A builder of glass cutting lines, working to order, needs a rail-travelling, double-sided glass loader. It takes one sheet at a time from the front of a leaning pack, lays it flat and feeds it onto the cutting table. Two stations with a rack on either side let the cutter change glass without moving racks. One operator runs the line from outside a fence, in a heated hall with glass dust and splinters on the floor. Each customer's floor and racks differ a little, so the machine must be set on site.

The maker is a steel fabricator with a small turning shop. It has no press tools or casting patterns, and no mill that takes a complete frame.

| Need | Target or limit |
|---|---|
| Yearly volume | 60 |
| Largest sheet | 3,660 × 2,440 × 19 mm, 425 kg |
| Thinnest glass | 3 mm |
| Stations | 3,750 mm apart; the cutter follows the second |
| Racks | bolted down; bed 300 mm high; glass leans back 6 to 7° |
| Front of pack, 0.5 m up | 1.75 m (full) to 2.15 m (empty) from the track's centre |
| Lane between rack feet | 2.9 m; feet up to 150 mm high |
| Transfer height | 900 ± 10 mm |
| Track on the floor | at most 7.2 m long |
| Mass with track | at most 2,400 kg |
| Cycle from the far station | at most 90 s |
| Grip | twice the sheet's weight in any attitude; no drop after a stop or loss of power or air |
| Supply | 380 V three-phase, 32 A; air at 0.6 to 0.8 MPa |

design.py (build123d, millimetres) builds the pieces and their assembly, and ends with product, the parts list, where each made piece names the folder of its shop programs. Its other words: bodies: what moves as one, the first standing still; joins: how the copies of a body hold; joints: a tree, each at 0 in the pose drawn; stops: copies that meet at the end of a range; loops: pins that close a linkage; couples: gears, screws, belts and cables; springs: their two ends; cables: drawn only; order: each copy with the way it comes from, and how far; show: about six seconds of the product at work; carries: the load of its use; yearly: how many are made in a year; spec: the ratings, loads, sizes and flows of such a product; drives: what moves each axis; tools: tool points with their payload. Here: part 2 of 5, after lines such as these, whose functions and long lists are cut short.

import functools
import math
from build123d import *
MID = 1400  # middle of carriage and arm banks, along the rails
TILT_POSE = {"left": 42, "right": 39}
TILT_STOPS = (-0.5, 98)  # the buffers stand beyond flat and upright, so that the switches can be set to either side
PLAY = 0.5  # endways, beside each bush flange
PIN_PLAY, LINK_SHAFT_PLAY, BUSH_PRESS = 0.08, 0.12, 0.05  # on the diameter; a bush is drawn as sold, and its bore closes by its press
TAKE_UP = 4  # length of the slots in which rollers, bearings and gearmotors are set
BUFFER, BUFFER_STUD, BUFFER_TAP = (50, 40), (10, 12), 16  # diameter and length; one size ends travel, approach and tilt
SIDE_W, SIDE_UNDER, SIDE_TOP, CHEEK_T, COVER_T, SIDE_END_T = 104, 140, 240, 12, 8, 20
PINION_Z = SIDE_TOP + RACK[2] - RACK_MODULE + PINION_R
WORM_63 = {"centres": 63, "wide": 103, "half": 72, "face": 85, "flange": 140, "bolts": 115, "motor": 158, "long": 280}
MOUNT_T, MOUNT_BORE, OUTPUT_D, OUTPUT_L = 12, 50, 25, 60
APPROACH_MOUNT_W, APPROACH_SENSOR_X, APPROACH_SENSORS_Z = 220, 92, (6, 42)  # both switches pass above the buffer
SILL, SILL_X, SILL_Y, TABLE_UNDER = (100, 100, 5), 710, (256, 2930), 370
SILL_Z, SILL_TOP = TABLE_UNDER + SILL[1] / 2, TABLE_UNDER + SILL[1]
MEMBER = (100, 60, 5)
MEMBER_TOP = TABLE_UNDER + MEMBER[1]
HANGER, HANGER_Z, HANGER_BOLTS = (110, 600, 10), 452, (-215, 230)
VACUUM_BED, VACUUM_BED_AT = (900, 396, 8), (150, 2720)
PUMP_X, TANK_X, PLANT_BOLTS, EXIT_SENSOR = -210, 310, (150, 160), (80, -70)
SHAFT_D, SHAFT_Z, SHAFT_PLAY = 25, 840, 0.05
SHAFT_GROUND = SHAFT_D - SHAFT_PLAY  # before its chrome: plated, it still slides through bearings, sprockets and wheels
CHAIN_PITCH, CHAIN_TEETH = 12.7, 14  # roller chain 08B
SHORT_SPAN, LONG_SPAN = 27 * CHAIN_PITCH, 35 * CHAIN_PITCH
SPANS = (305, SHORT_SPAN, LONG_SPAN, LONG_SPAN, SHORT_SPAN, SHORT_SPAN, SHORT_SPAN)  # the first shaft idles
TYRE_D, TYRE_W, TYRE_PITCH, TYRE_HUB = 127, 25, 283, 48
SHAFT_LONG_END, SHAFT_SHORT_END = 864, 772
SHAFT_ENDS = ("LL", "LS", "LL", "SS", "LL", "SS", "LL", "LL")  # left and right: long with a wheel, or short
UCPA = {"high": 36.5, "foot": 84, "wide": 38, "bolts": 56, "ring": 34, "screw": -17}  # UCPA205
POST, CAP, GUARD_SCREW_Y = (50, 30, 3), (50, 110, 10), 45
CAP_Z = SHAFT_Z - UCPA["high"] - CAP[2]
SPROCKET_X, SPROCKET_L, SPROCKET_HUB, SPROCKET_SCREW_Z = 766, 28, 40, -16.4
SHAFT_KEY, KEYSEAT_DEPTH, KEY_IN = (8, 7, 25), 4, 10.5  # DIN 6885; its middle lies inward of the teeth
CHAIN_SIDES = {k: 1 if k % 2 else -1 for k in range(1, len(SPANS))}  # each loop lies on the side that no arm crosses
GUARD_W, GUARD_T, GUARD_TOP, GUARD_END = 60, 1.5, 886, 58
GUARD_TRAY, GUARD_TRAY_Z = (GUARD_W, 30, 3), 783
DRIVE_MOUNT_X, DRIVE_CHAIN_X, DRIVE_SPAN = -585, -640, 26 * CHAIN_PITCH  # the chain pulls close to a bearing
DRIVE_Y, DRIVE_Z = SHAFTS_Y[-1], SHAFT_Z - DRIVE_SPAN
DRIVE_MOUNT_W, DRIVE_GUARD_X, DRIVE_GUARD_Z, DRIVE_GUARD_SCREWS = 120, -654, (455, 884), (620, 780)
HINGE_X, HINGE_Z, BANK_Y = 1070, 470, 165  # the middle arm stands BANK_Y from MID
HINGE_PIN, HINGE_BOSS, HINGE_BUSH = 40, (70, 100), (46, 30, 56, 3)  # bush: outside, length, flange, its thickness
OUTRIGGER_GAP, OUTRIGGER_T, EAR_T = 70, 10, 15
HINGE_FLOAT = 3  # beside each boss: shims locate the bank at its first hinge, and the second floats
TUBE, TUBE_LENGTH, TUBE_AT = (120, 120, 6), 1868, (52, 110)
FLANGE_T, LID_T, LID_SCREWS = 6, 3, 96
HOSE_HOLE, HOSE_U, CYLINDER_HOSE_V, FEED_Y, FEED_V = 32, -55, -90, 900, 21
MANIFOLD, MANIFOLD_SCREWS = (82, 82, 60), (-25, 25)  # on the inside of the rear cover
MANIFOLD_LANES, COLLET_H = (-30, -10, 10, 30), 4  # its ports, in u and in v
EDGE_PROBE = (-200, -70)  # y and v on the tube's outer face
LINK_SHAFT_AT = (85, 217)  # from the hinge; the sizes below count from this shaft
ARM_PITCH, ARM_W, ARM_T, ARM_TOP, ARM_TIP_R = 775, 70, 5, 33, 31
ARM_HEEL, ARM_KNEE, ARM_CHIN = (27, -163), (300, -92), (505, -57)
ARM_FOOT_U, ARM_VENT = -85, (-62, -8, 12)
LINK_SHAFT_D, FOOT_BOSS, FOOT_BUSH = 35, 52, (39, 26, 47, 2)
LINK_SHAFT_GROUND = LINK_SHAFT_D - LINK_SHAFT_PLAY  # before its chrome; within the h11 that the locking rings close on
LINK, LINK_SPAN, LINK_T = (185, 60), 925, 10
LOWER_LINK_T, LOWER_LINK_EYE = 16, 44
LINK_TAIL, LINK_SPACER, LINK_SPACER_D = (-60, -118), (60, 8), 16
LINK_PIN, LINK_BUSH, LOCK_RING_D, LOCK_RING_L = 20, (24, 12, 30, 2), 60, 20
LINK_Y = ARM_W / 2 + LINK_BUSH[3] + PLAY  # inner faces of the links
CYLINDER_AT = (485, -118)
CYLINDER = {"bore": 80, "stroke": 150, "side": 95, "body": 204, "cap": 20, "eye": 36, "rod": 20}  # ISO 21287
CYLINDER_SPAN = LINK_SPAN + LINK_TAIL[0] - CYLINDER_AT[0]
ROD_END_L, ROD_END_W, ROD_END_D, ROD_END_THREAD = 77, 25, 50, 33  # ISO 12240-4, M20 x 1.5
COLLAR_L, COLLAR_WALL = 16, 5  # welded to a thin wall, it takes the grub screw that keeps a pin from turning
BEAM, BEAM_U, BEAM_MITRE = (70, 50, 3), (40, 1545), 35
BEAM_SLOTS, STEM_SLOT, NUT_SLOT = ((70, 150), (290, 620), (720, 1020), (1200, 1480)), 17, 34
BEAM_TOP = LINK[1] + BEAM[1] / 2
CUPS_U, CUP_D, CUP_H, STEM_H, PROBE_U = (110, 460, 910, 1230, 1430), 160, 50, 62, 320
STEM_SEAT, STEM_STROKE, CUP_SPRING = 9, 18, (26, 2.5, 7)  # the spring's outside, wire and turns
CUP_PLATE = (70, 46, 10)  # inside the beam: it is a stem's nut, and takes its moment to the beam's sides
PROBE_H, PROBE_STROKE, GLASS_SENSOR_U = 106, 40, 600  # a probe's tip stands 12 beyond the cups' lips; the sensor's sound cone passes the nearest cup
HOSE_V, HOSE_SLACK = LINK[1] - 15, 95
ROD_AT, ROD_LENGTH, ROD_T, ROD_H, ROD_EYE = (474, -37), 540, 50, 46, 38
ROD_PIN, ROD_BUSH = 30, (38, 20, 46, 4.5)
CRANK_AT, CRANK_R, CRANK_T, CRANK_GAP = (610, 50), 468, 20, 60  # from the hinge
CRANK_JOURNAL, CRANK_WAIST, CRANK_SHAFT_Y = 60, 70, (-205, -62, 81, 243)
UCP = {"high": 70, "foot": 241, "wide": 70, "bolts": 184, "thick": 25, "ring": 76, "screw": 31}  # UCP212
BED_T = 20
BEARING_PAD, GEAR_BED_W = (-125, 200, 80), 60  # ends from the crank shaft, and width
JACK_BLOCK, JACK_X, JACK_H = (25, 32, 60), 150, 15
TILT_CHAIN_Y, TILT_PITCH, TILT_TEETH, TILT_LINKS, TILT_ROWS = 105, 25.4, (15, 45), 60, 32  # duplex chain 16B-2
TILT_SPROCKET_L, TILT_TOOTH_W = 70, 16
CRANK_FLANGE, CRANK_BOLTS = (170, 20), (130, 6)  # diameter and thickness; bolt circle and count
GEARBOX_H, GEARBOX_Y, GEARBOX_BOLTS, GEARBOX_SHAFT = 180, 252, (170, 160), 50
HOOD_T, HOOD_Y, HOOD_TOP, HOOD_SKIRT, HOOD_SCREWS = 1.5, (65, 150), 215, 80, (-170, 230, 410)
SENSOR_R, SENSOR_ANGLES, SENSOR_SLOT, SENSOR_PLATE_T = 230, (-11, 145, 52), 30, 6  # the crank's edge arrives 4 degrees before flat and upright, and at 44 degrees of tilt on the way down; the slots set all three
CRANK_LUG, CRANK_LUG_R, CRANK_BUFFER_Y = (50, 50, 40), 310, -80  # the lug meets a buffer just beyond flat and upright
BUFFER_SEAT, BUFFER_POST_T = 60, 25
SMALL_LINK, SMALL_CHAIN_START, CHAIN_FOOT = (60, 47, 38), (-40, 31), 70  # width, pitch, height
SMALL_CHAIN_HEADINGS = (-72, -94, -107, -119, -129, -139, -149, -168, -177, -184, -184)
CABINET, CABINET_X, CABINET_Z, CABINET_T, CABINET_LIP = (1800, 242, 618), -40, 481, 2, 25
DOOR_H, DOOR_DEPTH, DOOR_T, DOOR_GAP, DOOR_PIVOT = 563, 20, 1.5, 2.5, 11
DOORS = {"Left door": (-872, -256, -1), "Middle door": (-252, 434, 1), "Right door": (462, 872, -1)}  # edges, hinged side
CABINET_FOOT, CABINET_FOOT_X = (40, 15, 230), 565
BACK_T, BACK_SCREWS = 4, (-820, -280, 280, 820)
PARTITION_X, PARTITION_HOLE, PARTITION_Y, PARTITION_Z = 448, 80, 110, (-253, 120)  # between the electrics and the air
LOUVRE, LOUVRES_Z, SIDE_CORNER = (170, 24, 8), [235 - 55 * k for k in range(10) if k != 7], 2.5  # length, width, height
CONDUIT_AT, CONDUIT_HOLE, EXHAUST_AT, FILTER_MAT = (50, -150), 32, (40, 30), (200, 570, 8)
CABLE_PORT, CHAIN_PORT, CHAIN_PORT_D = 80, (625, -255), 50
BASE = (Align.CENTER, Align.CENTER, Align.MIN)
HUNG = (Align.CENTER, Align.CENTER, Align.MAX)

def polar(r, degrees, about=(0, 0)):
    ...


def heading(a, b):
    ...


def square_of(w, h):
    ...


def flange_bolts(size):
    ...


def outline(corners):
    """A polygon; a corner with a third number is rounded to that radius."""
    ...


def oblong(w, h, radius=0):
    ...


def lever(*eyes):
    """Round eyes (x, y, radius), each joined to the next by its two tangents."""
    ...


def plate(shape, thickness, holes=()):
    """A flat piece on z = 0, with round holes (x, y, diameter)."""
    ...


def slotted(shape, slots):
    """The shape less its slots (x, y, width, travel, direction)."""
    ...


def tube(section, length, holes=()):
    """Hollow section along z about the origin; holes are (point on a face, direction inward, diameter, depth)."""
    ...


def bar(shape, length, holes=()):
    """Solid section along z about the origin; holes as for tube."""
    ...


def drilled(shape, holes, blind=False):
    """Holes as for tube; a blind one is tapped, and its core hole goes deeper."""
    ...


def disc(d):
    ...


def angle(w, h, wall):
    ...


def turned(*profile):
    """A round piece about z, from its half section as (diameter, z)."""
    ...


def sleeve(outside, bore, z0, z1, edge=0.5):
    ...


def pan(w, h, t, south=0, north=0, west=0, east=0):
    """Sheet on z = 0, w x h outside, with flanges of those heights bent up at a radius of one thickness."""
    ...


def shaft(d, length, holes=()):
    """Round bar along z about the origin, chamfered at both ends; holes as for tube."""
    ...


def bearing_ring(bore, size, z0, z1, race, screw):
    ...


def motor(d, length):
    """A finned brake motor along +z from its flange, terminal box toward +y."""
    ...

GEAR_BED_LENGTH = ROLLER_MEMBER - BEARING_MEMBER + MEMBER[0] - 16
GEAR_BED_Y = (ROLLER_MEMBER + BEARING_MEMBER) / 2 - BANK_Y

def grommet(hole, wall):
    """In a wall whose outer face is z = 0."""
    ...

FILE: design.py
def make_bearing_pad():
    x0, x1, w = BEARING_PAD
    return plate(outline([(x0, -w / 2, 5), (x1, -w / 2, 5), (x1, w / 2, 5), (x0, w / 2, 5)]), BED_T, [(side * UCP["bolts"] / 2, 0, 16) for side in (-1, 1)])


JACK_TAP = [((-JACK_BLOCK[0] / 2, JACK_H - JACK_BLOCK[1] / 2, 0), (1, 0, 0), 16, JACK_BLOCK[0])]


def make_jack_block():
    """Its screw takes up the tilt chain, and stops the pillow block against the pull of chain and rod."""
    return bar(oblong(*JACK_BLOCK[:2]), JACK_BLOCK[2], JACK_TAP)


def make_gear_bed():
    return plate(oblong(GEAR_BED_W, GEAR_BED_LENGTH, 5), BED_T, [(0, GEARBOX_Y - GEAR_BED_Y + side * GEARBOX_BOLTS[1] / 2, 16) for side in (-1, 1)])


def make_sensor_plate():
    foot = TABLE_UNDER + 10 - HINGE_Z - CRANK_AT[1]
    shape = outline([(-140, foot), (262, foot), (262, 0, 10), (185, 0, 20), (185, 220, 10), (100, 220, 10), (60, 60, 30), (60, -60, 30),
                     (-60, -60, 30), (-60, 60, 30), (-150, 175, 10), (-228, 175, 10), (-228, 95, 10), (-140, 0, 30)])
    return plate(slotted(shape, [(*polar(SENSOR_R, a), 18.5, SENSOR_SLOT, a + 90) for a in SENSOR_ANGLES]), SENSOR_PLATE_T)


def make_approach_mount():
    w, under, top = APPROACH_MOUNT_W / 2, SIDE_TOP + 6 - PINION_Z, MEMBER_TOP - 10 - PINION_Z
    shape = slotted(outline([(-w, under), (w, under), (w, top, 5), (-w, top, 5)]), [(x, y, 9, TAKE_UP, 90) for x, y in flange_bolts(WORM_63)])  # the slots set the backlash
    return plate(shape, MOUNT_T, [(0, 0, MOUNT_BORE), *[(APPROACH_SENSOR_X, z, 18) for z in APPROACH_SENSORS_Z]])


DRIVE_GUARD_TAPS = [((-DRIVE_MOUNT_W / 2, z - DRIVE_Z, MOUNT_T / 2), (1, 0, 0), 5, 12) for z in DRIVE_GUARD_SCREWS]


def make_conveyor_mount():
    """It is also the inner wall of the drive chain's guard; the last shaft lies in its notch."""
    w, under, top = DRIVE_MOUNT_W / 2, MEMBER_TOP - DRIVE_Z, DRIVE_GUARD_Z[1] - DRIVE_Z
    slots = [(x, y, 9, TAKE_UP, 90) for x, y in flange_bolts(WORM_63)] + [(0, DRIVE_SPAN + 40, SHAFT_D + 7, 80, 90)]
    shape = slotted(outline([(-w, under), (w, under), (w, top), (-w, top)]), slots)
    return drilled(plate(shape, MOUNT_T, [(0, 0, MOUNT_BORE)]), DRIVE_GUARD_TAPS, blind=True)


def make_vacuum_bed():
    holes = [(at + x, y, 8) for at in (PUMP_X, TANK_X) for x, y in square_of(*PLANT_BOLTS)]
    return plate(oblong(*VACUUM_BED[:2], 10), VACUUM_BED[2], holes + [(*EXIT_SENSOR, 17)])


def plant_foot():
    return plate(oblong(PLANT_BOLTS[0] + 30, PLANT_BOLTS[1] + 30, 6), 8, [(x, y, 9) for x, y in square_of(*PLANT_BOLTS)])


def make_vacuum_pump():
    with BuildPart() as pump:
        add(plant_foot())
        with Locations((60, 0, 8)):
            Box(200, 124, 190, align=BASE)
        add(Plane((-40, 0, 105), x_dir=(0, 1, 0), z_dir=(-1, 0, 0)) * Rot(0, 0, 180) * motor(128, 190))
        with Locations((100, 0, 198)):
            Cylinder(40, 55, align=BASE)  # inlet filter and check valve
    return pump.part


def make_vacuum_tank():
    with BuildPart() as tank:
        with BuildSketch(Plane.XY.offset(130)):
            add(outline([(0, -200), (100, -200, 60), (100, 200, 60), (0, 200)]))
        revolve(axis=Axis((0, 0, 130), (0, 1, 0)))
        add(plant_foot())
        with Locations((0, 0, 8)):
            Box(110, 120, 50, align=BASE)
        with Locations((0, -60, 225), (0, 60, 225)):
            Cylinder(12, 25, align=BASE)
    return tank.part


# ======================================================================== chains and conveyor
def pitch_radius(pitch, teeth):
    return pitch / 2 / math.sin(math.pi / teeth)


def sprocket(pitch, teeth, roller, width, rows, hub, length, bore, key=None, screw=None):
    """Teeth about z = 0, hub toward -z, keyway toward +x and set screw toward +y."""
    r, top = pitch_radius(pitch, teeth), max(rows) + width / 2
    with BuildPart() as wheel:
        with BuildSketch(*[Plane.XY.offset(z - width / 2) for z in rows]):
            Circle(r + 0.2 * pitch)
            with PolarLocations(r, teeth):
                Circle(roller / 2 + 0.04 * pitch, mode=Mode.SUBTRACT)
        extrude(amount=width)
        with Locations((0, 0, top)):
            Cylinder(hub / 2, length, align=HUNG)
        Hole(bore / 2)
        if key:
            with Locations((bore / 2, 0, 0)):
                Box(2 * key[1], key[0], 3 * length, mode=Mode.SUBTRACT)
            with Locations(Plane((0, 0, top - length + 8), z_dir=(0, 1, 0))):
                Cylinder(screw / 2, hub / 2 + 1, align=BASE, mode=Mode.SUBTRACT)
    return wheel.part


def roller_chain(pitch, teeth, span, gap, wide, high):
    """A closed loop round sprockets at the origin and at x = span: side plates as bands, rollers as their outer half."""
    r0, r1 = (pitch_radius(pitch, n) for n in teeth)
    with BuildPart() as chain:
        extrude(lever((0, 0, r0 + high / 2), (span, 0, r1 + high / 2)), amount=wide / 2, both=True)
        extrude(lever((0, 0, r0 - high / 2), (span, 0, r1 - high / 2)), amount=wide, both=True, mode=Mode.SUBTRACT)
        extrude(lever((0, 0, r0 + 0.21 * pitch), (span, 0, r1 + 0.21 * pitch)), amount=gap / 2, both=True, mode=Mode.SUBTRACT)
    return chain.part


def make_shaft_sprocket():
    return sprocket(CHAIN_PITCH, CHAIN_TEETH, 8.5, 7.2, (0,), SPROCKET_HUB, SPROCKET_L, SHAFT_D, (SHAFT_KEY[0], 3.3), 6)


def make_shaft_key():
    with BuildPart() as key:
        with BuildSketch():
            SlotOverall(SHAFT_KEY[2], SHAFT_KEY[0])
        extrude(amount=SHAFT_KEY[1])
    return key.part


def make_drive_chain():
    return roller_chain(CHAIN_PITCH, (CHAIN_TEETH,) * 2, DRIVE_SPAN, 7.75, 17, 11.8)


def make_short_chain():
    return roller_chain(CHAIN_PITCH, (CHAIN_TEETH,) * 2, SHORT_SPAN, 7.75, 17, 11.8)


def make_long_chain():
    return roller_chain(CHAIN_PITCH, (CHAIN_TEETH,) * 2, LONG_SPAN, 7.75, 17, 11.8)


SHAFT_KINDS = ("Idle shaft", "Second shaft", "Long shaft", "Short shaft", "Long shaft", "Short shaft", "Long shaft", "Last shaft")


def shaft_ends(k):
    return [side * (SHAFT_LONG_END if end == "L" else SHAFT_SHORT_END) for side, end in zip((-1, 1), SHAFT_ENDS[k])]


def shaft_sprockets(k):
    """Each sprocket's x, and the loop that it belongs to."""
    return [(CHAIN_SIDES[g] * SPROCKET_X, g) for g in (k - 1, k) if g in CHAIN_SIDES] + [(DRIVE_CHAIN_X, "drive")] * (k == len(SPANS))


def keyseats(kind):
    """Their middles, from the middle of the shaft."""
    k = SHAFT_KINDS.index(kind)
    return sorted(x - math.copysign(KEY_IN, x) - sum(shaft_ends(k)) / 2 for x, _ in shaft_sprockets(k))


def conveyor_shaft(kind):
    left, right = shaft_ends(SHAFT_KINDS.index(kind))
    with BuildPart() as part:
        add(shaft(SHAFT_GROUND, right - left))
        for z in keyseats(kind):
            with BuildSketch(Plane.YZ.offset(SHAFT_GROUND / 2 - KEYSEAT_DEPTH)):
                with Locations((0, z)):
                    SlotOverall(SHAFT_KEY[2], SHAFT_KEY[0], rotation=90)
            extrude(amount=SHAFT_KEY[1], mode=Mode.SUBTRACT)
    return part.part


def make_idle_shaft():
    return conveyor_shaft("Idle shaft")


def make_second_shaft():
    return conveyor_shaft("Second shaft")


def make_long_shaft():
    return conveyor_shaft("Long shaft")


def make_short_shaft():
    return conveyor_shaft("Short shaft")


def make_last_shaft():
    return conveyor_shaft("Last shaft")


TYRE_SEAT, TYRE_SCREW_Z = TYRE_D - 22, -21


def make_wheel_tyre():
    w = TYRE_W / 2
    return turned((TYRE_SEAT, -w), (TYRE_D - 10, -w), (TYRE_D, -w + 5), (TYRE_D, w - 5), (TYRE_D - 10, w), (TYRE_SEAT, w))


def make_wheel_hub():
    w = TYRE_W / 2
    with BuildPart() as hub:
        add(turned((SHAFT_D, -30), (TYRE_HUB, -30), (TYRE_HUB, -6), (TYRE_SEAT - 12, -6), (TYRE_SEAT - 8, -w), (TYRE_SEAT, -w), (TYRE_SEAT, w), (TYRE_SEAT - 8, w), (TYRE_SEAT - 12, 6), (40, 6), (38, w), (SHAFT_D, w)))
        with Locations(Plane((0, 0, TYRE_SCREW_Z), z_dir=(0, 1, 0))):
            Cylinder(3, TYRE_HUB, align=BASE, mode=Mode.SUBTRACT)
    return hub.part


def make_shaft_bearing():
    """About the shaft, which lies along z; the foot is toward -y."""
    with BuildPart() as housing:
        with BuildSketch():
            Circle(35)
            add(outline([(-UCPA["foot"] / 2, -UCPA["high"]), (UCPA["foot"] / 2, -UCPA["high"]), (UCPA["foot"] / 2, -22), (35, 0), (-35, 0), (-UCPA["foot"] / 2, -22)]))
        extrude(amount=13, both=True)
        with Locations((0, 8 - UCPA["high"], 0)):
            Box(UCPA["foot"], 16, UCPA["wide"])
        with Locations(Plane((0, 33, 0), z_dir=(0, 1, 0))):
            Cylinder(3.25, 11, align=BASE)  # grease nipple
        Hole(UCPA["ring"] / 2 + 0.05)
        Cylinder(UCPA["ring"] / 2 + 7.05, 14.2, mode=Mode.SUBTRACT)
        with Locations(*[Plane((side * UCPA["bolts"] / 2, -UCPA["high"], 0), z_dir=(0, 1, 0)) for side in (-1, 1)]):
            Cylinder(5, 15, align=BASE, mode=Mode.SUBTRACT)
    return housing.part


def make_shaft_bearing_ring():
    return bearing_ring(SHAFT_D, UCPA, -22, 14, 0, 6)


def chain_guard(span):
    """Upside down: its top lies on z = 0, the flange that is screwed to the post caps is toward -y."""
    axis, screw = GUARD_TOP - SHAFT_Z, GUARD_TOP - CAP_Z - CAP[2] / 2
    with BuildPart() as guard:
        add(pan(span + 2 * GUARD_END, GUARD_W, GUARD_T, south=screw + 9, north=GUARD_W + 10, west=GUARD_TOP - GUARD_TRAY_Z, east=GUARD_TOP - GUARD_TRAY_Z))
        with BuildSketch(Plane.XZ):
            with Locations(*[(side * span / 2, axis + 40) for side in (-1, 1)]):
                SlotCenterToCenter(80, SHAFT_D + 7, rotation=90)
            with Locations(*[(side * (span / 2 - GUARD_SCREW_Y), screw) for side in (-1, 1)]):
                SlotCenterToCenter(TAKE_UP, 5.5)
        extrude(amount=GUARD_W, both=True, mode=Mode.SUBTRACT)
    return guard.part


def make_short_guard():
    return chain_guard(SHORT_SPAN)


def make_long_guard():
    return chain_guard(LONG_SPAN)


def tray_holes(span):
    """The driver reaches the guard's screws through these."""
    return [((0, CAP_Z + CAP[2] / 2 - GUARD_TRAY_Z, side * (span / 2 - GUARD_SCREW_Y)), (1, 0, 0), 11, GUARD_TRAY[2]) for side in (-1, 1)]


def guard_tray(span):
    """It closes a guard from below, and holds the two posts apart against the chain's pull."""
    return bar(angle(*GUARD_TRAY), span + 2 * (GUARD_END - 2 * GUARD_T), tray_holes(span))


def make_short_tray():
    return guard_tray(SHORT_SPAN)


def make_long_tray():
    return guard_tray(LONG_SPAN)


DRIVE_GUARD_H, DRIVE_GUARD_MIDDLE = DRIVE_GUARD_Z[1] - DRIVE_GUARD_Z[0], sum(DRIVE_GUARD_Z) / 2
DRIVE_GUARD_W, DRIVE_GUARD_DEPTH = DRIVE_MOUNT_W + GUARD_T - 1, DRIVE_MOUNT_X - DRIVE_GUARD_X
GUARD_STRIP = (DRIVE_GUARD_DEPTH - 5, DRIVE_GUARD_H, 3)


def make_drive_guard():
    """Its outer wall lies on z = 0 with x upward; the flange toward -y is screwed to the mount's rear edge."""
    end = DRIVE_GUARD_DEPTH - MOUNT_T - 1
    with BuildPart() as guard:
        add(pan(DRIVE_GUARD_H, DRIVE_GUARD_W, GUARD_T, south=DRIVE_GUARD_DEPTH, west=end, east=end))
        with BuildSketch():
            with Locations((SHAFT_Z - DRIVE_GUARD_MIDDLE, (GUARD_T + 1) / 2 + 40)):
                SlotCenterToCenter(80, SHAFT_D + 7, rotation=90)
        extrude(amount=GUARD_T, mode=Mode.SUBTRACT)
        with BuildSketch(Plane.XZ):
            with Locations(*[(z - DRIVE_GUARD_MIDDLE, DRIVE_GUARD_DEPTH - MOUNT_T / 2) for z in DRIVE_GUARD_SCREWS]):
                Circle(2.75)
        extrude(amount=DRIVE_GUARD_W, mode=Mode.SUBTRACT)
    return guard.part


def make_guard_strip():
    return plate(oblong(*GUARD_STRIP[:2], 2), GUARD_STRIP[2])


# ======================================================================== tilt drive
def chain_span():
    """The distance of the tilt sprockets at which the chain closes."""
    (n0, n1), span = TILT_TEETH, 350
    for _ in range(20):
        lean = math.asin((pitch_radius(TILT_PITCH, n1) - pitch_radius(TILT_PITCH, n0)) / span)
        span = (TILT_LINKS - (n0 + n1) / 2 - (n1 - n0) * lean / math.pi) * TILT_PITCH / 2 / math.cos(lean)
    return span


TILT_SPAN = chain_span()
GEARBOX_RISE = GEARBOX_H - UCP["high"]  # output over crank shaft
GEARBOX_X = math.sqrt(TILT_SPAN ** 2 - GEARBOX_RISE ** 2)
CRANK_BOLT_PLACES = [polar(CRANK_BOLTS[0] / 2, 360 * k / CRANK_BOLTS[1]) for k in range(CRANK_BOLTS[1])]
PLATE_WHEEL_W = TILT_ROWS + TILT_TOOTH_W
HUB_SCREW_Z, M16_HEAD = PLATE_WHEEL_W / 2 + 8 - TILT_SPROCKET_L, 10
CRANK_PROFILE = [(CRANK_JOURNAL - 3, CRANK_SHAFT_Y[0]), (CRANK_JOURNAL, CRANK_SHAFT_Y[0] + 1.5), (CRANK_JOURNAL, CRANK_SHAFT_Y[1]), (CRANK_WAIST - 2, CRANK_SHAFT_Y[1]), (CRANK_WAIST, CRANK_SHAFT_Y[1] + 1),
                 (CRANK_WAIST, CRANK_SHAFT_Y[2] - 1), (CRANK_WAIST - 2, CRANK_SHAFT_Y[2]), (CRANK_JOURNAL, CRANK_SHAFT_Y[2]), (CRANK_JOURNAL, CRANK_SHAFT_Y[3] - 1.5), (CRANK_JOURNAL - 3, CRANK_SHAFT_Y[3])]


def make_crank_shaft():
    return turned((0, CRANK_SHAFT_Y[0]), *CRANK_PROFILE, (0, CRANK_SHAFT_Y[3]))


def make_crank_flange():
    """The large sprocket is bolted to it."""
    return plate(disc(CRANK_FLANGE[0]), CRANK_FLANGE[1], [(0, 0, CRANK_WAIST + 0.4), *[(x, y, 16) for x, y in CRANK_BOLT_PLACES]])


def rod_ends(tilt):
    """The tilt rod's pins on arm and crank, as (x, z) from the left hinge, and the crank's angle."""
    on_arm = (LINK_SHAFT_AT[0] + ROD_AT[0], LINK_SHAFT_AT[1] + ROD_AT[1])
    top = polar(math.hypot(*on_arm), heading((0, 0), on_arm) + tilt)
    far = math.dist(CRANK_AT, top)
    crank = heading(CRANK_AT, top) - math.degrees(math.acos((far ** 2 + CRANK_R ** 2 - ROD_LENGTH ** 2) / (2 * far * CRANK_R)))
    return top, polar(CRANK_R, crank, CRANK_AT), crank


CRANK_ENDS = [rod_ends(tilt)[2] for tilt in TILT_STOPS]
CRANK_EYE = 38
CRANK_GRUB = [((CRANK_R + CRANK_EYE, 0, CRANK_T / 2), (-1, 0, 0), 8, CRANK_EYE - ROD_PIN / 2 + 1)]


def make_crank_plate():
    return drilled(plate(lever((0, 0, 60), (CRANK_R, 0, CRANK_EYE)), CRANK_T, [(0, 0, CRANK_WAIST + 0.4), (CRANK_R, 0, ROD_PIN)]), CRANK_GRUB)


def make_crank_lug():
    return bar(oblong(*CRANK_LUG[:2]), CRANK_LUG[2])


def on_crank(turn, along, ahead):
    """As (x, z) from the crank shaft."""
    return polar(ahead, turn + 90, polar(along, turn))


# Where the buffers stand, from the crank shaft: under the lug's outer edge at flat, and square to its face at upright
FLAT_CONTACT = on_crank(CRANK_ENDS[0], CRANK_LUG_R + CRANK_LUG[0] / 2, -CRANK_LUG[1] / 2)
FLAT_BUFFER = (FLAT_CONTACT[0] - BUFFER[0] / 2 + 4, FLAT_CONTACT[1] - BUFFER[1])
UPRIGHT_BUFFER = on_crank(CRANK_ENDS[1], CRANK_LUG_R, CRANK_LUG[1] / 2 + BUFFER[1])
BUFFER_SEAT_TAP = [((CRANK_BUFFER_Y + BANK_Y - (MEMBER[0] + BUFFER_SEAT) / 2, 0, BUFFER_SEAT / 2), (0, 0, -1), BUFFER_STUD[0], BUFFER_TAP)]
BUFFER_POST_TAP = [((*UPRIGHT_BUFFER, BUFFER_POST_T / 2), (*polar(1, CRANK_ENDS[1] + 90), 0), BUFFER_STUD[0], BUFFER_TAP)]


def make_buffer_seat():
    return drilled(bar(oblong(BUFFER_SEAT, BUFFER_SEAT), BUFFER_SEAT), BUFFER_SEAT_TAP, blind=True)


def make_buffer_post():
    """It stands on the sill and reaches down its outer side, so that it bears on both of its walls."""
    outer, top = HINGE_X - CRANK_AT[0] - SILL_X - SILL[0] / 2, SILL_TOP - HINGE_Z - CRANK_AT[1]
    near, far = (polar(side * BUFFER_SEAT / 2, CRANK_ENDS[1], UPRIGHT_BUFFER) for side in (-1, 1))
    shape = outline([(outer + SILL[0] - 10, top), near, far, (outer - 30, far[1] - 40, 30), (outer - 30, top - 85, 20), (outer, top - 85), (outer, top)])
    return drilled(plate(shape, BUFFER_POST_T), BUFFER_POST_TAP, blind=True)


def make_tilt_rod():
    with BuildSketch() as shape:
        with Locations((0, 0), (ROD_LENGTH, 0)):
            Circle(ROD_EYE)
        with Locations((ROD_LENGTH / 2, 0)):
            Rectangle(ROD_LENGTH, ROD_H)
        fillet([v for v in shape.vertices() if abs(abs(v.Y) - ROD_H / 2) < 0.01], 40)
    return plate(shape.sketch, ROD_T, [(0, 0, ROD_BUSH[0]), (ROD_LENGTH, 0, ROD_BUSH[0])])


def make_crank_bearing():
    """About the shaft, which lies along z; the foot is toward -y."""
    with BuildPart() as housing:
        with BuildSketch():
            Circle(68)
            Polygon((-76, -UCP["high"]), (76, -UCP["high"]), (68, 0), (-68, 0), align=None)
        extrude(amount=22.5, both=True)
        with BuildSketch(Plane.XZ.offset(UCP["high"])):
            RectangleRounded(UCP["foot"], UCP["wide"], 20)
        extrude(amount=-UCP["thick"])
        with Locations(*[Plane((side * UCP["bolts"] / 2, UCP["thick"] - UCP["high"], 0), z_dir=(0, 1, 0)) for side in (-1, 1)]):
            Cylinder(18.5, 80, align=BASE, mode=Mode.SUBTRACT)
        with BuildSketch(Plane.XZ.offset(UCP["high"])):
            with GridLocations(UCP["bolts"], 1, 2, 1):
                SlotOverall(25, 20)
        extrude(amount=-UCP["thick"], mode=Mode.SUBTRACT)
        Hole(UCP["ring"] / 2 + 0.05)
        Cylinder(UCP["ring"] / 2 + 7.05, 14.2, mode=Mode.SUBTRACT)
    return housing.part


def make_crank_bearing_ring():
    return bearing_ring(CRANK_JOURNAL, UCP, -25, 40, 0, 10)


def make_crank_sprocket():
    with BuildPart() as wheel:
        add(sprocket(TILT_PITCH, TILT_TEETH[1], 15.9, TILT_TOOTH_W, (-TILT_ROWS / 2, TILT_ROWS / 2), 330, PLATE_WHEEL_W, CRANK_JOURNAL))
        with Locations(*CRANK_BOLT_PLACES):
            Cylinder(8.5, PLATE_WHEEL_W, mode=Mode.SUBTRACT)
    return wheel.part


def make_motor_sprocket():
    return sprocket(TILT_PITCH, TILT_TEETH[0], 15.9, TILT_TOOTH_W, (-TILT_ROWS / 2, TILT_ROWS / 2), 90, TILT_SPROCKET_L, GEARBOX_SHAFT, (14, 3.8), 10)


def make_tilt_chain():
    return roller_chain(TILT_PITCH, TILT_TEETH[::-1], TILT_SPAN, TILT_ROWS + 17, 68, 21)


HOOD_ENDS = (-197, GEARBOX_X + 84)  # from the crank shaft
HOOD_SCREW_DROP = HOOD_TOP + HINGE_Z + CRANK_AT[1] - TABLE_UNDER - MEMBER[1] / 2
HOOD_SIDE_H = HOOD_SCREW_DROP + 15 - HOOD_SKIRT
HOOD_SIDE_Z = HOOD_TOP - HOOD_SKIRT - HOOD_SIDE_H / 2


def make_chain_hood():
    """Upside down: its top lies on z = 0, the long flange toward -y is screwed to the table."""
    middle, wide = sum(HOOD_ENDS) / 2, HOOD_Y[1] - HOOD_Y[0]
    with BuildPart() as hood:
        add(pan(HOOD_ENDS[1] - HOOD_ENDS[0], wide, HOOD_T, south=HOOD_SCREW_DROP + 15, north=HOOD_SKIRT, west=HOOD_SKIRT, east=HOOD_SKIRT))
        with BuildSketch(Plane.XZ):
            for x, drop, w in ((0, HOOD_TOP, 84), (GEARBOX_X, HOOD_TOP - GEARBOX_RISE, 100)):
                with Locations((x - middle, drop + 150)):
                    SlotCenterToCenter(300, w, rotation=90)
            with Locations(*[(x - middle, HOOD_SCREW_DROP) for x in HOOD_SCREWS]):
                Circle(2.75)
            for radius in (110, 145):  # sight slots
                for start in (185, 295):
                    with BuildLine(mode=Mode.PRIVATE):
                        arc = CenterArc((-middle, HOOD_TOP), radius, start, 60)
                    SlotArc(arc, 8)
        extrude(amount=wide, mode=Mode.SUBTRACT)
    return hood.part


def make_hood_side():
    """It carries the hood's skirt down on the crank's side and at both ends; y points down."""
    middle, wide = sum(HOOD_ENDS) / 2, HOOD_Y[1] - HOOD_Y[0] - 2 * HOOD_T
    with BuildPart() as side:
        add(pan(HOOD_ENDS[1] - HOOD_ENDS[0], HOOD_SIDE_H, HOOD_T, west=wide, east=wide))
        with BuildSketch():
            with Locations((-middle, HOOD_SIDE_Z + 100)):
                SlotCenterToCenter(200, CRANK_FLANGE[0] + 10, rotation=90)
            with Locations(*[(x - middle, HOOD_SIDE_Z - HOOD_TOP + HOOD_SCREW_DROP) for x in HOOD_SCREWS]):
                Circle(5.5)  # for the driver
        extrude(amount=HOOD_T, mode=Mode.SUBTRACT)
    return side.part


# ======================================================================== bank
def pin_profile(d, length):
    """The head bears on z = 0, the shank points to -z."""
    shank = d - PIN_PLAY
    return [(shank - 2, -length), (shank, 1 - length), (shank, 0), (d + 10, 0), (d + 10, 3), (d + 8, 4)]


def pin(d, length):
    """A headed pin, tapped M8 at its tip."""
    return turned((0, 23 - length), (6.8, 21 - length), (6.8, 16 - length), (8, 16 - length), (8, -length), *pin_profile(d, length), (0, 4))


PINS = {"Link pin": (LINK_PIN, 2 * (LINK_Y + LINK_T) + PLAY), "Foot pin": (LINK_PIN, 2 * (LINK_Y + LOWER_LINK_T) + PLAY), "Cylinder pin": (LINK_PIN, ARM_W + COLLAR_L + PLAY),
        "Arm rod pin": (ROD_PIN, ARM_W + COLLAR_L + PLAY), "Crank pin": (ROD_PIN, CRANK_GAP + 2 * CRANK_T + PLAY), "Hinge pin": (HINGE_PIN, HINGE_BOSS[1] + 2 * (HINGE_BUSH[3] + HINGE_FLOAT + EAR_T) + PLAY)}
CAP_T = 4


def make_link_pin():
    return pin(*PINS["Link pin"])


def make_foot_pin():
    return pin(*PINS["Foot pin"])


def make_cylinder_pin():
    return pin(*PINS["Cylinder pin"])


def make_arm_rod_pin():
    return pin(*PINS["Arm rod pin"])


def make_crank_pin():
    return pin(*PINS["Crank pin"])


def make_hinge_pin():
    return pin(*PINS["Hinge pin"])

def make_small_pin_cap():
    return plate(disc(LINK_PIN + 10), CAP_T, [(0, 0, 9)])


def make_large_pin_cap():
    return plate(disc(HINGE_PIN + 8), CAP_T, [(0, 0, 9)])


def collar_holes(d):
    """The grub screw's hole, from +y, and the bore."""
    return [((0, d / 2 + COLLAR_WALL, 0), (0, -1, 0), 6, COLLAR_WALL + 1), ((0, 0, COLLAR_L / 2), (0, 0, -1), d, COLLAR_L)]


def make_small_collar():
    return bar(disc(LINK_PIN + 2 * COLLAR_WALL), COLLAR_L, collar_holes(LINK_PIN))


def make_large_collar():
    return bar(disc(ROD_PIN + 2 * COLLAR_WALL), COLLAR_L, collar_holes(ROD_PIN))


def bush(fitted, size):
    """The flange stands on z = 0, the body points to -z."""
    seat, length, flange, thick = size
    outside, bore = seat + BUSH_PRESS, fitted + BUSH_PRESS
    return turned((bore, thick - length), (outside - 1, thick - length), (outside, thick - length + 1), (outside, 0), (flange, 0), (flange, thick), (bore, thick))


def make_link_bush():
    return bush(LINK_PIN, LINK_BUSH)


def make_foot_bush():
    return bush(LINK_SHAFT_D, FOOT_BUSH)


def make_rod_bush():
    return bush(ROD_PIN, ROD_BUSH)


def make_hinge_bush():
    return bush(HINGE_PIN, HINGE_BUSH)


def make_hinge_shim():
    return turned((HINGE_PIN, 0), (50, 0), (50, HINGE_FLOAT - PLAY), (HINGE_PIN, HINGE_FLOAT - PLAY))  # a pack of shim rings drawn as one


TUBE_U, TUBE_V = TUBE_AT[0] - LINK_SHAFT_AT[0], TUBE_AT[1] - LINK_SHAFT_AT[1]
HALF = TUBE[0] / 2
SMALL_CHAIN_Y = FEED_Y
CHAIN_SCREWS = [(SMALL_CHAIN_START[0] + CHAIN_FOOT, side * 12) for side in (-1, 1)]
# The tube lies along z, which is -y of the bank.
TUBE_HOLES = [((HOSE_U - TUBE_U, HALF, k * ARM_PITCH), (0, -1, 0), HOSE_HOLE, TUBE[2]) for k in (-1, 0, 1)]
TUBE_HOLES += [((HALF, CYLINDER_HOSE_V - TUBE_V, k * ARM_PITCH), (-1, 0, 0), HOSE_HOLE, TUBE[2]) for k in (-1, 1)]
TUBE_HOLES += [((HALF, v, side * FEED_Y), (-1, 0, 0), HOSE_HOLE, TUBE[2]) for side in (-1, 1) for v in (-FEED_V, FEED_V)]
TUBE_TAPS = [((-HALF, EDGE_PROBE[1] - TUBE_V, -EDGE_PROBE[0]), (1, 0, 0), 16, TUBE[2])]
TUBE_TAPS += [((u - TUBE_AT[0], -HALF, -SMALL_CHAIN_Y - y), (0, 1, 0), 5, TUBE[2]) for u, y in CHAIN_SCREWS]


def make_torque_tube():
    return tube(TUBE, TUBE_LENGTH, TUBE_HOLES + TUBE_TAPS)


def make_tube_grommet():
    return grommet(HOSE_HOLE, TUBE[2])


def make_manifold():
    """It comes out of the tube on its cover, with its sixteen ports in hand."""
    with BuildPart() as block:
        Box(*MANIFOLD, align=BASE)
        chamfer(block.edges().filter_by(Axis.Z), 10)
        with Locations(*[(u, v, MANIFOLD[2]) for u in MANIFOLD_LANES for v in MANIFOLD_LANES]):
            Cylinder(7, COLLET_H, align=BASE)
        with Locations(*[(u, 0, 0) for u in MANIFOLD_SCREWS]):
            Cylinder(3, 12, align=BASE, mode=Mode.SUBTRACT)
    return block.part


def make_tube_flange():
    with BuildSketch() as shape:
        RectangleRounded(*TUBE[:2], 6)
        RegularPolygon(HALF - TUBE[2], 8, major_radius=False, rotation=22.5, mode=Mode.SUBTRACT)
    return plate(shape.sketch, FLANGE_T, [(x, y, 6) for x, y in square_of(LID_SCREWS, LID_SCREWS)])


def make_tube_cover():
    return plate(oblong(*TUBE[:2], 6), LID_T, [(x, y, 6.6) for x, y in square_of(LID_SCREWS, LID_SCREWS)])


def make_manifold_cover():
    return drilled(make_tube_cover(), [((u, 0, LID_T), (0, 0, -1), 6.6, LID_T) for u in MANIFOLD_SCREWS])


EAR_UNDER, EAR_Y = 44, HINGE_BOSS[1] / 2 + HINGE_BUSH[3] + HINGE_FLOAT + EAR_T / 2
EAR_GRUB = [((0, -EAR_UNDER, EAR_T / 2), (0, 1, 0), 8, EAR_UNDER - HINGE_PIN / 2 + 1)]


def make_hinge_ear():
    outer, under = TUBE_AT[0] - HALF, TUBE_AT[1] - HALF
    shape = outline([(98, under), (outer, under), (outer, 156), (outer - 12, 156, 6), (-52, -EAR_UNDER, 40), (42, -EAR_UNDER, 40)])
    return drilled(plate(shape, EAR_T, [(0, 0, HINGE_PIN)]), EAR_GRUB)


def arm_outline(belly):
    seat = TUBE_V + HALF
    return outline([(ARM_FOOT_U, seat), (TUBE_U + HALF, seat), ARM_HEEL, (*ARM_KNEE, 100), *belly, (LINK_SPAN + ARM_TIP_R, 3 - ARM_TIP_R, 28), (LINK_SPAN + ARM_TIP_R, ARM_TOP, 28),
                    (36, ARM_TOP, 20), (16, 42, 20), (-32, 42, 20), (ARM_FOOT_U, 12, 10)])


def make_outer_arm_side():
    u, v = CYLINDER_AT
    lug = [(400, ARM_KNEE[1], 60), (u - 10, v - 25, 24), (u + 24, v - 25, 22), (u + 24, v + 16, 12), (u - 2, v + 36, 12), (*ARM_CHIN, 12)]
    return plate(arm_outline(lug), ARM_T, [ARM_VENT, (0, 0, FOOT_BOSS + 0.4), (LINK_SPAN, 0, LINK_PIN), (u, v, LINK_PIN)])


def make_middle_arm_side():
    return plate(arm_outline([]), ARM_T, [ARM_VENT, (0, 0, FOOT_BOSS + 0.4), (LINK_SPAN, 0, LINK_PIN), (*ROD_AT, ROD_PIN)])


ARM_INSIDE = ARM_W - 2 * ARM_T
ARM_WEBS = {"Arm back": 860, "Arm belly": 265, "Outer arm chin": 360, "Middle arm chin": 160, "Arm foot plate": 52}


def make_arm_back():
    return plate(oblong(ARM_WEBS["Arm back"], ARM_INSIDE), ARM_T)


def make_arm_belly():
    return plate(oblong(ARM_WEBS["Arm belly"], ARM_INSIDE), ARM_T)


def make_outer_arm_chin():
    return plate(oblong(ARM_WEBS["Outer arm chin"], ARM_INSIDE), ARM_T)


def make_middle_arm_chin():
    return plate(oblong(ARM_WEBS["Middle arm chin"], ARM_INSIDE), ARM_T)


def make_arm_foot_plate():
    return plate(oblong(ARM_WEBS["Arm foot plate"], ARM_INSIDE), ARM_T)


def make_foot_boss():
    return sleeve(FOOT_BOSS, FOOT_BUSH[0], -ARM_W / 2, ARM_W / 2)


LINK_SHAFT_LENGTH = 2 * (ARM_PITCH + 60)


def make_link_shaft():
    return shaft(LINK_SHAFT_GROUND, LINK_SHAFT_LENGTH)


def make_lower_link():
    return plate(lever((0, 0, LOWER_LINK_EYE), (*LINK, 23)), LOWER_LINK_T, [(0, 0, LOCK_RING_D), (*LINK, LINK_BUSH[0])])


def make_short_link():
    return plate(lever((0, 0, 28), (*LINK, 23)), LINK_T, [(0, 0, LINK_BUSH[0]), (*LINK, LINK_BUSH[0])])


TAIL_GRUB = [((LINK_TAIL[0], LINK_TAIL[1] - 23, LINK_T / 2), (0, 1, 0), 5, 23 - LINK_PIN / 2 + 1)]


def make_bell_crank():
    with BuildSketch() as shape:
        add(lever((*LINK_TAIL, 23), (0, 0, 33), (*LINK, 23)))
        fillet(shape.vertices().sort_by_distance((*polar(35, -50), 0))[0], 200)
    return drilled(plate(shape.sketch, LINK_T, [(0, 0, LINK_BUSH[0]), (*LINK, LINK_BUSH[0]), (*LINK_TAIL, LINK_PIN)]), TAIL_GRUB)


def make_link_spacer():
    return bar(disc(LINK_SPACER_D), 2 * LINK_Y)


def make_locking_ring():
    top = LOCK_RING_L - LOWER_LINK_T
    with BuildPart() as ring:
        add(turned((LINK_SHAFT_D, -LOWER_LINK_T), (LOCK_RING_D, -LOWER_LINK_T), (LOCK_RING_D, top), (LINK_SHAFT_D, top)))
        with Locations((0, 0, top)):
            with PolarLocations((LINK_SHAFT_D + LOCK_RING_D) / 4, 8):
                Cylinder(5, 6, align=BASE)  # its clamping screws
    return ring.part


BEAM_PIN_HOLES = [((u, BEAM[0] / 2, BEAM[1] / 2), (0, -1, 0), LINK_PIN, BEAM[0]) for u in (LINK[0], LINK_SPAN + LINK[0])]
BEAM_COLLAR_Y, TIP_COLLAR_Y, OUTER_COLLAR_Y = BEAM[2] + (COLLAR_L - BEAM[0]) / 2, (COLLAR_L - ARM_INSIDE) / 2, (COLLAR_L + ARM_W) / 2
BEAM_SLANT = math.tan(math.radians(BEAM_MITRE))
BEAM_FOOT_END, BEAM_TOP_END = (BEAM_U[1] + z * BEAM_SLANT for z in (-BEAM[1] / 2, BEAM[1] / 2 - 2 * BEAM[2]))


def beam_slots(width):
    with BuildSketch() as slots:
        for u0, u1 in BEAM_SLOTS:
            with Locations(((u0 + u1) / 2, 0)):
                SlotOverall(u1 - u0, width)
    return slots.sketch


def make_cup_beam():
    """Upside down, along x, which is u of the arm."""
    w, h, t = BEAM  # the slotted tube is a folded channel with a welded floor
    with BuildPart() as beam:
        with Locations(((BEAM_U[0] + BEAM_TOP_END) / 2, 0)):
            add(pan(BEAM_TOP_END - BEAM_U[0], w, t, south=h, north=h))
        extrude(beam_slots(STEM_SLOT), amount=t, mode=Mode.SUBTRACT)
        with BuildSketch(Plane.XZ):
            Polygon((BEAM_TOP_END, 2 * t), (BEAM_TOP_END, h), (BEAM_FOOT_END, h), align=None)
            with Locations(*[(at[0], at[2]) for at, *_ in BEAM_PIN_HOLES]):
                Circle(LINK_PIN / 2)
        extrude(amount=w, both=True, mode=Mode.SUBTRACT)
    return beam.part


def make_beam_floor():
    w = BEAM[0] / 2 - BEAM[2]
    with BuildSketch() as shape:
        add(outline([(BEAM_U[0], -w), (BEAM_FOOT_END - 1, -w), (BEAM_FOOT_END - 1, w), (BEAM_U[0], w)]))
        add(beam_slots(NUT_SLOT), mode=Mode.SUBTRACT)
    return plate(shape.sketch, BEAM[2], [(LINK_SPAN + LINK[0], BEAM_COLLAR_Y, 8)])  # the key reaches the upper pin's grub screw through the hole


def make_beam_cap():
    return plate(oblong(BEAM[0] - 2, 58, 5), 3)


def make_suction_cup():
    d, h = CUP_D, CUP_H
    return turned((16, 0), (38, 0), (42, 12), (d - 34, 16), (d - 14, 20), (d - 10, 34), (d - 4, 38), (d, h - 1), (d - 3, h), (d - 22, h - 8), (d - 34, h - 8), (d - 38, h - 4), (d - 44, h - 11), (6, h - 11), (6, 15), (16, 15))


def make_dust_cap():
    """Cloth gathered in pleats, slipped over a cup; its crown lies on z = 0."""
    def pleats(radius, fold, drop):
        with BuildSketch(Plane.XY.offset(drop), mode=Mode.PRIVATE) as ring:
            Polygon(*[polar(radius + fold * (k % 2), 18 * k) for k in range(20)], align=None)
        return ring.sketch

    r = CUP_D / 2
    with BuildPart() as cap:
        loft([pleats(r + 5, 6, -CUP_H - 14), pleats(r + 9, 12, -CUP_H + 8), pleats(r + 3, 1, 1), pleats(r / 3, 0, 9)], ruled=True)
        Cylinder(r + 0.1, 2 * CUP_H, align=HUNG, mode=Mode.SUBTRACT)
    return cap.part


STEM_FOOT, STEM_NOSE = 4 + STEM_STROKE, STEM_H - 7 - STEM_STROKE  # the plunger's lower end, and the top of its guide


def make_cup_stem():
    with BuildPart() as stem:
        add(turned((10, -18), (16, -18), (16, 0), (46, 0), (46, 4), (28, STEM_SEAT), (20, STEM_SEAT), (20, STEM_NOSE), (14.1, STEM_NOSE), (14.1, STEM_FOOT + 4), (16.1, STEM_FOOT + 4),
                   (16.1, STEM_FOOT - STEM_STROKE), (6, STEM_FOOT - STEM_STROKE), (6, -9), (10, -9)))
        Box(41, 50, 200, mode=Mode.INTERSECT)  # spanner flats
    return stem.part


def make_cup_plunger():
    collar = STEM_NOSE + STEM_STROKE
    return turned((6, STEM_FOOT), (16, STEM_FOOT), (16, STEM_FOOT + 4), (14, STEM_FOOT + 4), (14, collar), (20, collar), (20, STEM_H), (16, STEM_H), (16, STEM_H + 12), (6, STEM_H + 12))


def make_cup_spring():
    (outside, wire, turns), length = CUP_SPRING, STEM_H - STEM_SEAT
    with BuildPart() as spring:
        with BuildLine() as coil:
            Helix(length / turns, length, (outside - wire) / 2)
        with BuildSketch(Plane(coil.line @ 0, z_dir=coil.line % 0)):
            Circle(wire / 2)
        sweep(is_frenet=True)
        Box(2 * outside, 2 * outside, length, align=BASE, mode=Mode.INTERSECT)  # ground ends
    return spring.part


def make_cup_plate():
    return plate(oblong(*CUP_PLATE[:2], 4), CUP_PLATE[2], [(0, 0, 16)])


FITTING_Z = HOSE_V - BEAM_TOP + 18


def hose_fitting(ways):
    """Screws up into a cup stem on z = 0; 8 mm hose goes in along x."""
    z = FITTING_Z
    with BuildPart() as fitting:
        add(turned((0, z - 6), (13, z - 6), (13, 0), (10, 0), (10, 7), (0, 7)))
        with Locations(*[Plane((0, 0, z), z_dir=(way, 0, 0)) for way in ways]):
            Cylinder(6, 20, align=BASE)
        with Locations(*[Plane((0, 0, z), z_dir=(way, 0, 0)) for way in ways]):
            Cylinder(4, 20, align=BASE, mode=Mode.SUBTRACT)
        with Locations((0, 0, z)):
            Cylinder(3, 40, align=BASE, mode=Mode.SUBTRACT)
        with Locations((0, 0, z - 6)):
            Box(12, 3, 3, align=HUNG)  # its tap shuts off a cup that a small sheet leaves open
    return fitting.part


def make_hose_tee():
    return hose_fitting((-1, 1))


def make_hose_elbow():
    return hose_fitting((-1,))


PROBE_FOOT = PROBE_STROKE - 12


def make_probe():
    """On a beam it closes once the cups are seated; on the torque tube it feels for a rack in the flat bank's way."""
    return turned((0, -20), (16, -20), (16, 0), (26, 0), (26, 6), (14, 6), (14, 50), (9.1, 50), (9.1, PROBE_FOOT + 4), (11.1, PROBE_FOOT + 4), (11.1, PROBE_FOOT - PROBE_STROKE), (0, PROBE_FOOT - PROBE_STROKE))


def make_probe_rod():
    return turned((0, PROBE_FOOT), (11, PROBE_FOOT), (11, PROBE_FOOT + 4), (9, PROBE_FOOT + 4), (9, PROBE_H), (0, PROBE_H))


def make_glass_sensor():
    """On a beam it slows the table before the cups reach the pack; under the conveyor it sees the sheet run off."""
    return turned((0, -20), (16, -20), (16, 0), (26, 0), (26, 6), (14, 6), (14, 24), (0, 24))


def make_probe_tip():
    return turned((0, PROBE_H), (9, PROBE_H), (9, PROBE_H - 10), (26, PROBE_H - 10), (30, PROBE_H - 6), (30, PROBE_H + 14), (26, PROBE_H + 18), (0, PROBE_H + 18))


CYLINDER_PORTS = [CYLINDER["eye"] + CYLINDER["cap"] / 2, CYLINDER["eye"] + CYLINDER["body"] - CYLINDER["cap"] / 2]


def make_cylinder():
    """Along +z from its rear eye, whose pin lies along y; the flow valves stand toward +y."""
    side, cap, start = CYLINDER["side"], CYLINDER["cap"], CYLINDER["eye"]
    end = start + CYLINDER["body"]
    with BuildPart() as body:
        with BuildSketch(Plane.XY.offset(start), Plane.XY.offset(end - cap)):
            RectangleRounded(side, side, 8)
        extrude(amount=cap)
        with BuildSketch(Plane.XY.offset(start + cap)):
            Circle(side / 2 - 3)
            with GridLocations(70, 70, 2, 2):
                Circle(10)
        extrude(amount=end - start - 2 * cap)
        with Locations((0, 0, end)):
            Cylinder(22, 4, align=BASE)
        with BuildSketch(Plane.XZ):
            Circle(20)
            with Locations((0, start / 2)):
                Rectangle(40, start)
            Circle(LINK_PIN / 2, mode=Mode.SUBTRACT)
        extrude(amount=ARM_INSIDE / 2 - PLAY, both=True)
        with Locations(*[(0, -47, z) for z in (start + cap + 30, (start + end) / 2, end - cap - 30)]):
            Box(22, 14, 26)  # reed switches: in, pick and out
        for z, x in zip(CYLINDER_PORTS, (-7, 7)):
            with Locations(Plane((x, side / 2, z), z_dir=(0, 1, 0))):
                Cylinder(9, 26, align=BASE)  # flow valve with pilot check
        with Locations((0, 0, start + cap)):
            Cylinder(CYLINDER["bore"] / 2, end - start - 2 * cap, align=BASE, mode=Mode.SUBTRACT)
            Cylinder(CYLINDER["rod"] / 2 + 0.05, end, align=BASE, mode=Mode.SUBTRACT)
    return body.part


ROD_SHOULDER = CYLINDER_SPAN - ROD_END_L - 16


def make_piston_rod():
    z0 = CYLINDER["eye"] + CYLINDER["cap"]
    z1 = CYLINDER["eye"] + CYLINDER["body"] - CYLINDER["cap"] - CYLINDER["stroke"]
    return turned((0, z0), (CYLINDER["bore"] - 0.1, z0), (CYLINDER["bore"] - 0.1, z1), (CYLINDER["rod"], z1), (CYLINDER["rod"], ROD_SHOULDER + 40), (0, ROD_SHOULDER + 40))


def make_rod_end():
    """The eye's pin lies along y; the shank points to -z."""
    with BuildPart() as end:
        Cylinder(ROD_END_D / 2, ROD_END_W, rotation=(90, 0, 0))
        with Locations((0, 0, -ROD_END_L)):
            Cylinder(14, ROD_END_L - 17, align=BASE)
            add(hexagon(30, 0, 10))
            Cylinder(10, ROD_END_THREAD, align=BASE, mode=Mode.SUBTRACT)
        Cylinder(LINK_PIN / 2, 60, rotation=(90, 0, 0), mode=Mode.SUBTRACT)
    return end.part


ROD_SPACER = (26, 20.4, 24.5)


def make_rod_spacer():
    return turned((ROD_SPACER[1], 0), (ROD_SPACER[0], 0), (ROD_SPACER[0], ROD_SPACER[2]), (ROD_SPACER[1], ROD_SPACER[2]))


# ======================================================================== small energy chain
def small_link(fork, tongue):
    """Pins along z: the fork's outer cheeks at x = 0, the tongue's inner cheeks at x = pitch."""
    w, pitch, h = SMALL_LINK
    with BuildPart() as link:
        for x, wanted, z, bore in ((0, fork, w / 2 - 2, 12), (pitch, tongue, w / 2 - 6.2, 12.2)):
            with BuildSketch(Plane.XY.offset(z), Plane.XY.offset(-z)):
                with Locations(((x + pitch / 2) / 2, 0)):
                    Rectangle(pitch / 2, h)
                if wanted:
                    with Locations((x, 0)):
                        Circle(h / 2)
                        Circle(bore / 2, mode=Mode.SUBTRACT)
            extrude(amount=2, both=True)
        with Locations(*[(pitch / 2, 0, side * (w / 2 - 4.1)) for side in (-1, 1)]):
            Box(3, h, 8.2)
        with Locations(*[(pitch / 2, side * (h / 2 - 2), 0) for side in (-1, 1)]):
            Box(10, 4, w - 12.4)
    return link.part


def make_chain_link():
    return small_link(True, True)


def chain_end(fork):
    """A link with one joint, and a floor on its -y side for two screws."""
    w, pitch, h = SMALL_LINK
    x = CHAIN_FOOT if fork else pitch - CHAIN_FOOT
    with BuildPart() as end:
        add(small_link(fork, not fork))
        with Locations(((x + pitch / 2) / 2 + (4 if fork else -4), 2 - h / 2, 0)):
            Box(abs(x - pitch / 2) + 8, 4, w - 12.4)
        with Locations(*[Plane((x, -h / 2, z), z_dir=(0, 1, 0)) for _, z in CHAIN_SCREWS]):
            Cylinder(2.75, 4, align=BASE, mode=Mode.SUBTRACT)
    return end.part


def make_chain_fork_end():
    return chain_end(True)


def make_chain_tongue_end():
    return chain_end(False)


def make_chain_pin():
    return turned((0, -8), (12, -8), (12, 0), (14, 0), (13, 1), (0, 1.2))


def chain_pins():
    """Where the small chain's pins lie in x and z, from the bank down to the table."""
    u, v = SMALL_CHAIN_START
    along, across = polar(u, 180 - TILT_POSE["right"]), polar(v, 90 - TILT_POSE["right"])
    pins = [(HINGE_X + along[0] + across[0], HINGE_Z + along[1] + across[1])]
    for way in SMALL_CHAIN_HEADINGS:
        pins.append(polar(SMALL_LINK[1], way, pins[-1]))
    return pins


CHAIN_PINS = chain_pins()
CHAIN_WORLD_Y = MID - BANK_Y - SMALL_CHAIN_Y
SHELF_X, SHELF_T = (SILL_X + 5, CHAIN_PINS[-1][0] - 32), 6


def make_chain_shelf():
    back = CHAIN_WORLD_Y + 30 - SILL_Y[0]
    holes = [(CHAIN_PINS[-1][0] - CHAIN_FOOT, CHAIN_WORLD_Y - SILL_Y[0] + y, 5) for _, y in CHAIN_SCREWS]
    return plate(outline([(SHELF_X[0], 0), (SHELF_X[1], 0, 5), (SHELF_X[1], back, 5), (SHELF_X[0], back, 5)]), SHELF_T, holes)


# ======================================================================== cabinet
OPENINGS = [(DOORS["Left door"][0] - DOOR_GAP, DOORS["Middle door"][1] + DOOR_GAP), (DOORS["Right door"][0] - DOOR_GAP, DOORS["Right door"][1] + DOOR_GAP)]
SHELL_W = CABINET[0] - 2 * CABINET_T
INSIDE_H = CABINET[2] - 2 * CABINET_T
LIP_SCREW_Z = CABINET[2] / 2 - 15
CLINCH_HOLE = 6.4
LIP_HOLES = [(x, side * LIP_SCREW_Z) for x in BACK_SCREWS for side in (-1, 1)]
PIVOT_BLOCK = (25, 12, 40)  # high, deep, long
PIVOT_TAP = [((PIVOT_BLOCK[0] / 2, 0, 0), (-1, 0, 0), 5, 12)]


def make_cabinet_shell():
    """Front, top and bottom in one: the front lies on z = 0, the lips for the back turn in at the far side."""
    h, d, t = CABINET[2] / 2, CABINET[1], CABINET_T
    with BuildPart() as shell:
        with BuildSketch(Plane.YZ):
            add(outline([(-h, 0, 2 * t), (h, 0, 2 * t), (h, d, 2 * t), (h - CABINET_LIP, d), (h - CABINET_LIP, d - t), (h - t, d - t, t), (h - t, t, t),
                         (t - h, t, t), (t - h, d - t, t), (CABINET_LIP - h, d - t), (CABINET_LIP - h, d), (-h, d, 2 * t)]))
        extrude(amount=SHELL_W / 2, both=True)
        with BuildSketch():
            for x0, x1 in OPENINGS:
                with Locations(((x0 + x1) / 2, 0)):
                    RectangleRounded(x1 - x0, DOOR_H + 2 * DOOR_GAP, 1)
        extrude(amount=t, mode=Mode.SUBTRACT)
        with Locations(*[(x, y, d) for x, y in LIP_HOLES]):
            Hole(CLINCH_HOLE / 2, t)
    return shell.part


def make_cabinet_right_side():
    with BuildSketch() as shape:
        add(oblong(CABINET[1], CABINET[2], 4))
        with Locations(EXHAUST_AT):
            SlotOverall(30, 10, rotation=90, mode=Mode.SUBTRACT)  # exhaust of the air valves, and the filter's drain
    return plate(shape.sketch, CABINET_T)


def louvre():
    """A hood on z = 0, open toward -y."""
    length, w, h = LOUVRE
    with BuildPart() as hood:
        with BuildSketch(Plane.YZ):
            Polygon((-w / 2, 0), (w / 2, 0), (-w / 2, h), align=None)
        extrude(amount=length / 2, both=True)
        with BuildSketch(Plane.XZ):
            Polygon((-length / 2, 0), (length / 2, 0), (length / 2 - h, h), (h - length / 2, h), align=None)
        extrude(amount=w, both=True, mode=Mode.INTERSECT)
    return hood.part


def make_cabinet_left_side():
    """Its outside is toward +z, and x runs to the front."""
    hood = louvre()
    with BuildPart() as side:
        with BuildSketch() as shape:
            Rectangle(CABINET[1], CABINET[2])
            chamfer(shape.vertices(), SIDE_CORNER)
            with Locations((-CONDUIT_AT[0], CONDUIT_AT[1])):
                Circle(CONDUIT_HOLE / 2, mode=Mode.SUBTRACT)
        extrude(amount=CABINET_T)
        with Locations(*[(0, z, CABINET_T) for z in LOUVRES_Z]):
            add(hood)
        with Locations(*[(0, z, 0) for z in LOUVRES_Z]):
            add(hood, mode=Mode.SUBTRACT)
    return side.part


def make_cabinet_foot():
    return bar(oblong(*CABINET_FOOT[:2]), CABINET_FOOT[2])


def make_filter_mat():
    return plate(oblong(*FILTER_MAT[:2], 5), FILTER_MAT[2], [(*CONDUIT_AT, 50)])


def make_partition():
    return plate(oblong(CABINET[1] - 2 * CABINET_T, INSIDE_H, 3), CABINET_T, [(PARTITION_Y - CABINET[1] / 2, z, PARTITION_HOLE) for z in PARTITION_Z])


def make_partition_grommet():
    return grommet(PARTITION_HOLE, CABINET_T)


def make_hose_bush():
    with BuildPart() as bush:
        add(turned((29, -7), (31, -7), (33.2, -CABINET_T), (32, -CABINET_T), (32, 0), (44, 0), (44, 8), (38, 8), (38, 30), (26, 30), (26, 8), (29, 8)))
        with PolarLocations(0, 3):
            Box(40, 3, 7, align=HUNG, mode=Mode.SUBTRACT)  # between its barbed fingers
    return bush.part


def make_port_grommet():
    return grommet(CABLE_PORT, BACK_T + HANGER[2])


def make_cabinet_grommet():
    return grommet(CHAIN_PORT_D, BACK_T)


def make_clinch_nut():
    return turned((5, -0.9), (CLINCH_HOLE, -0.9), (CLINCH_HOLE, 0), (8.7, 0), (8.7, 2), (5, 2))
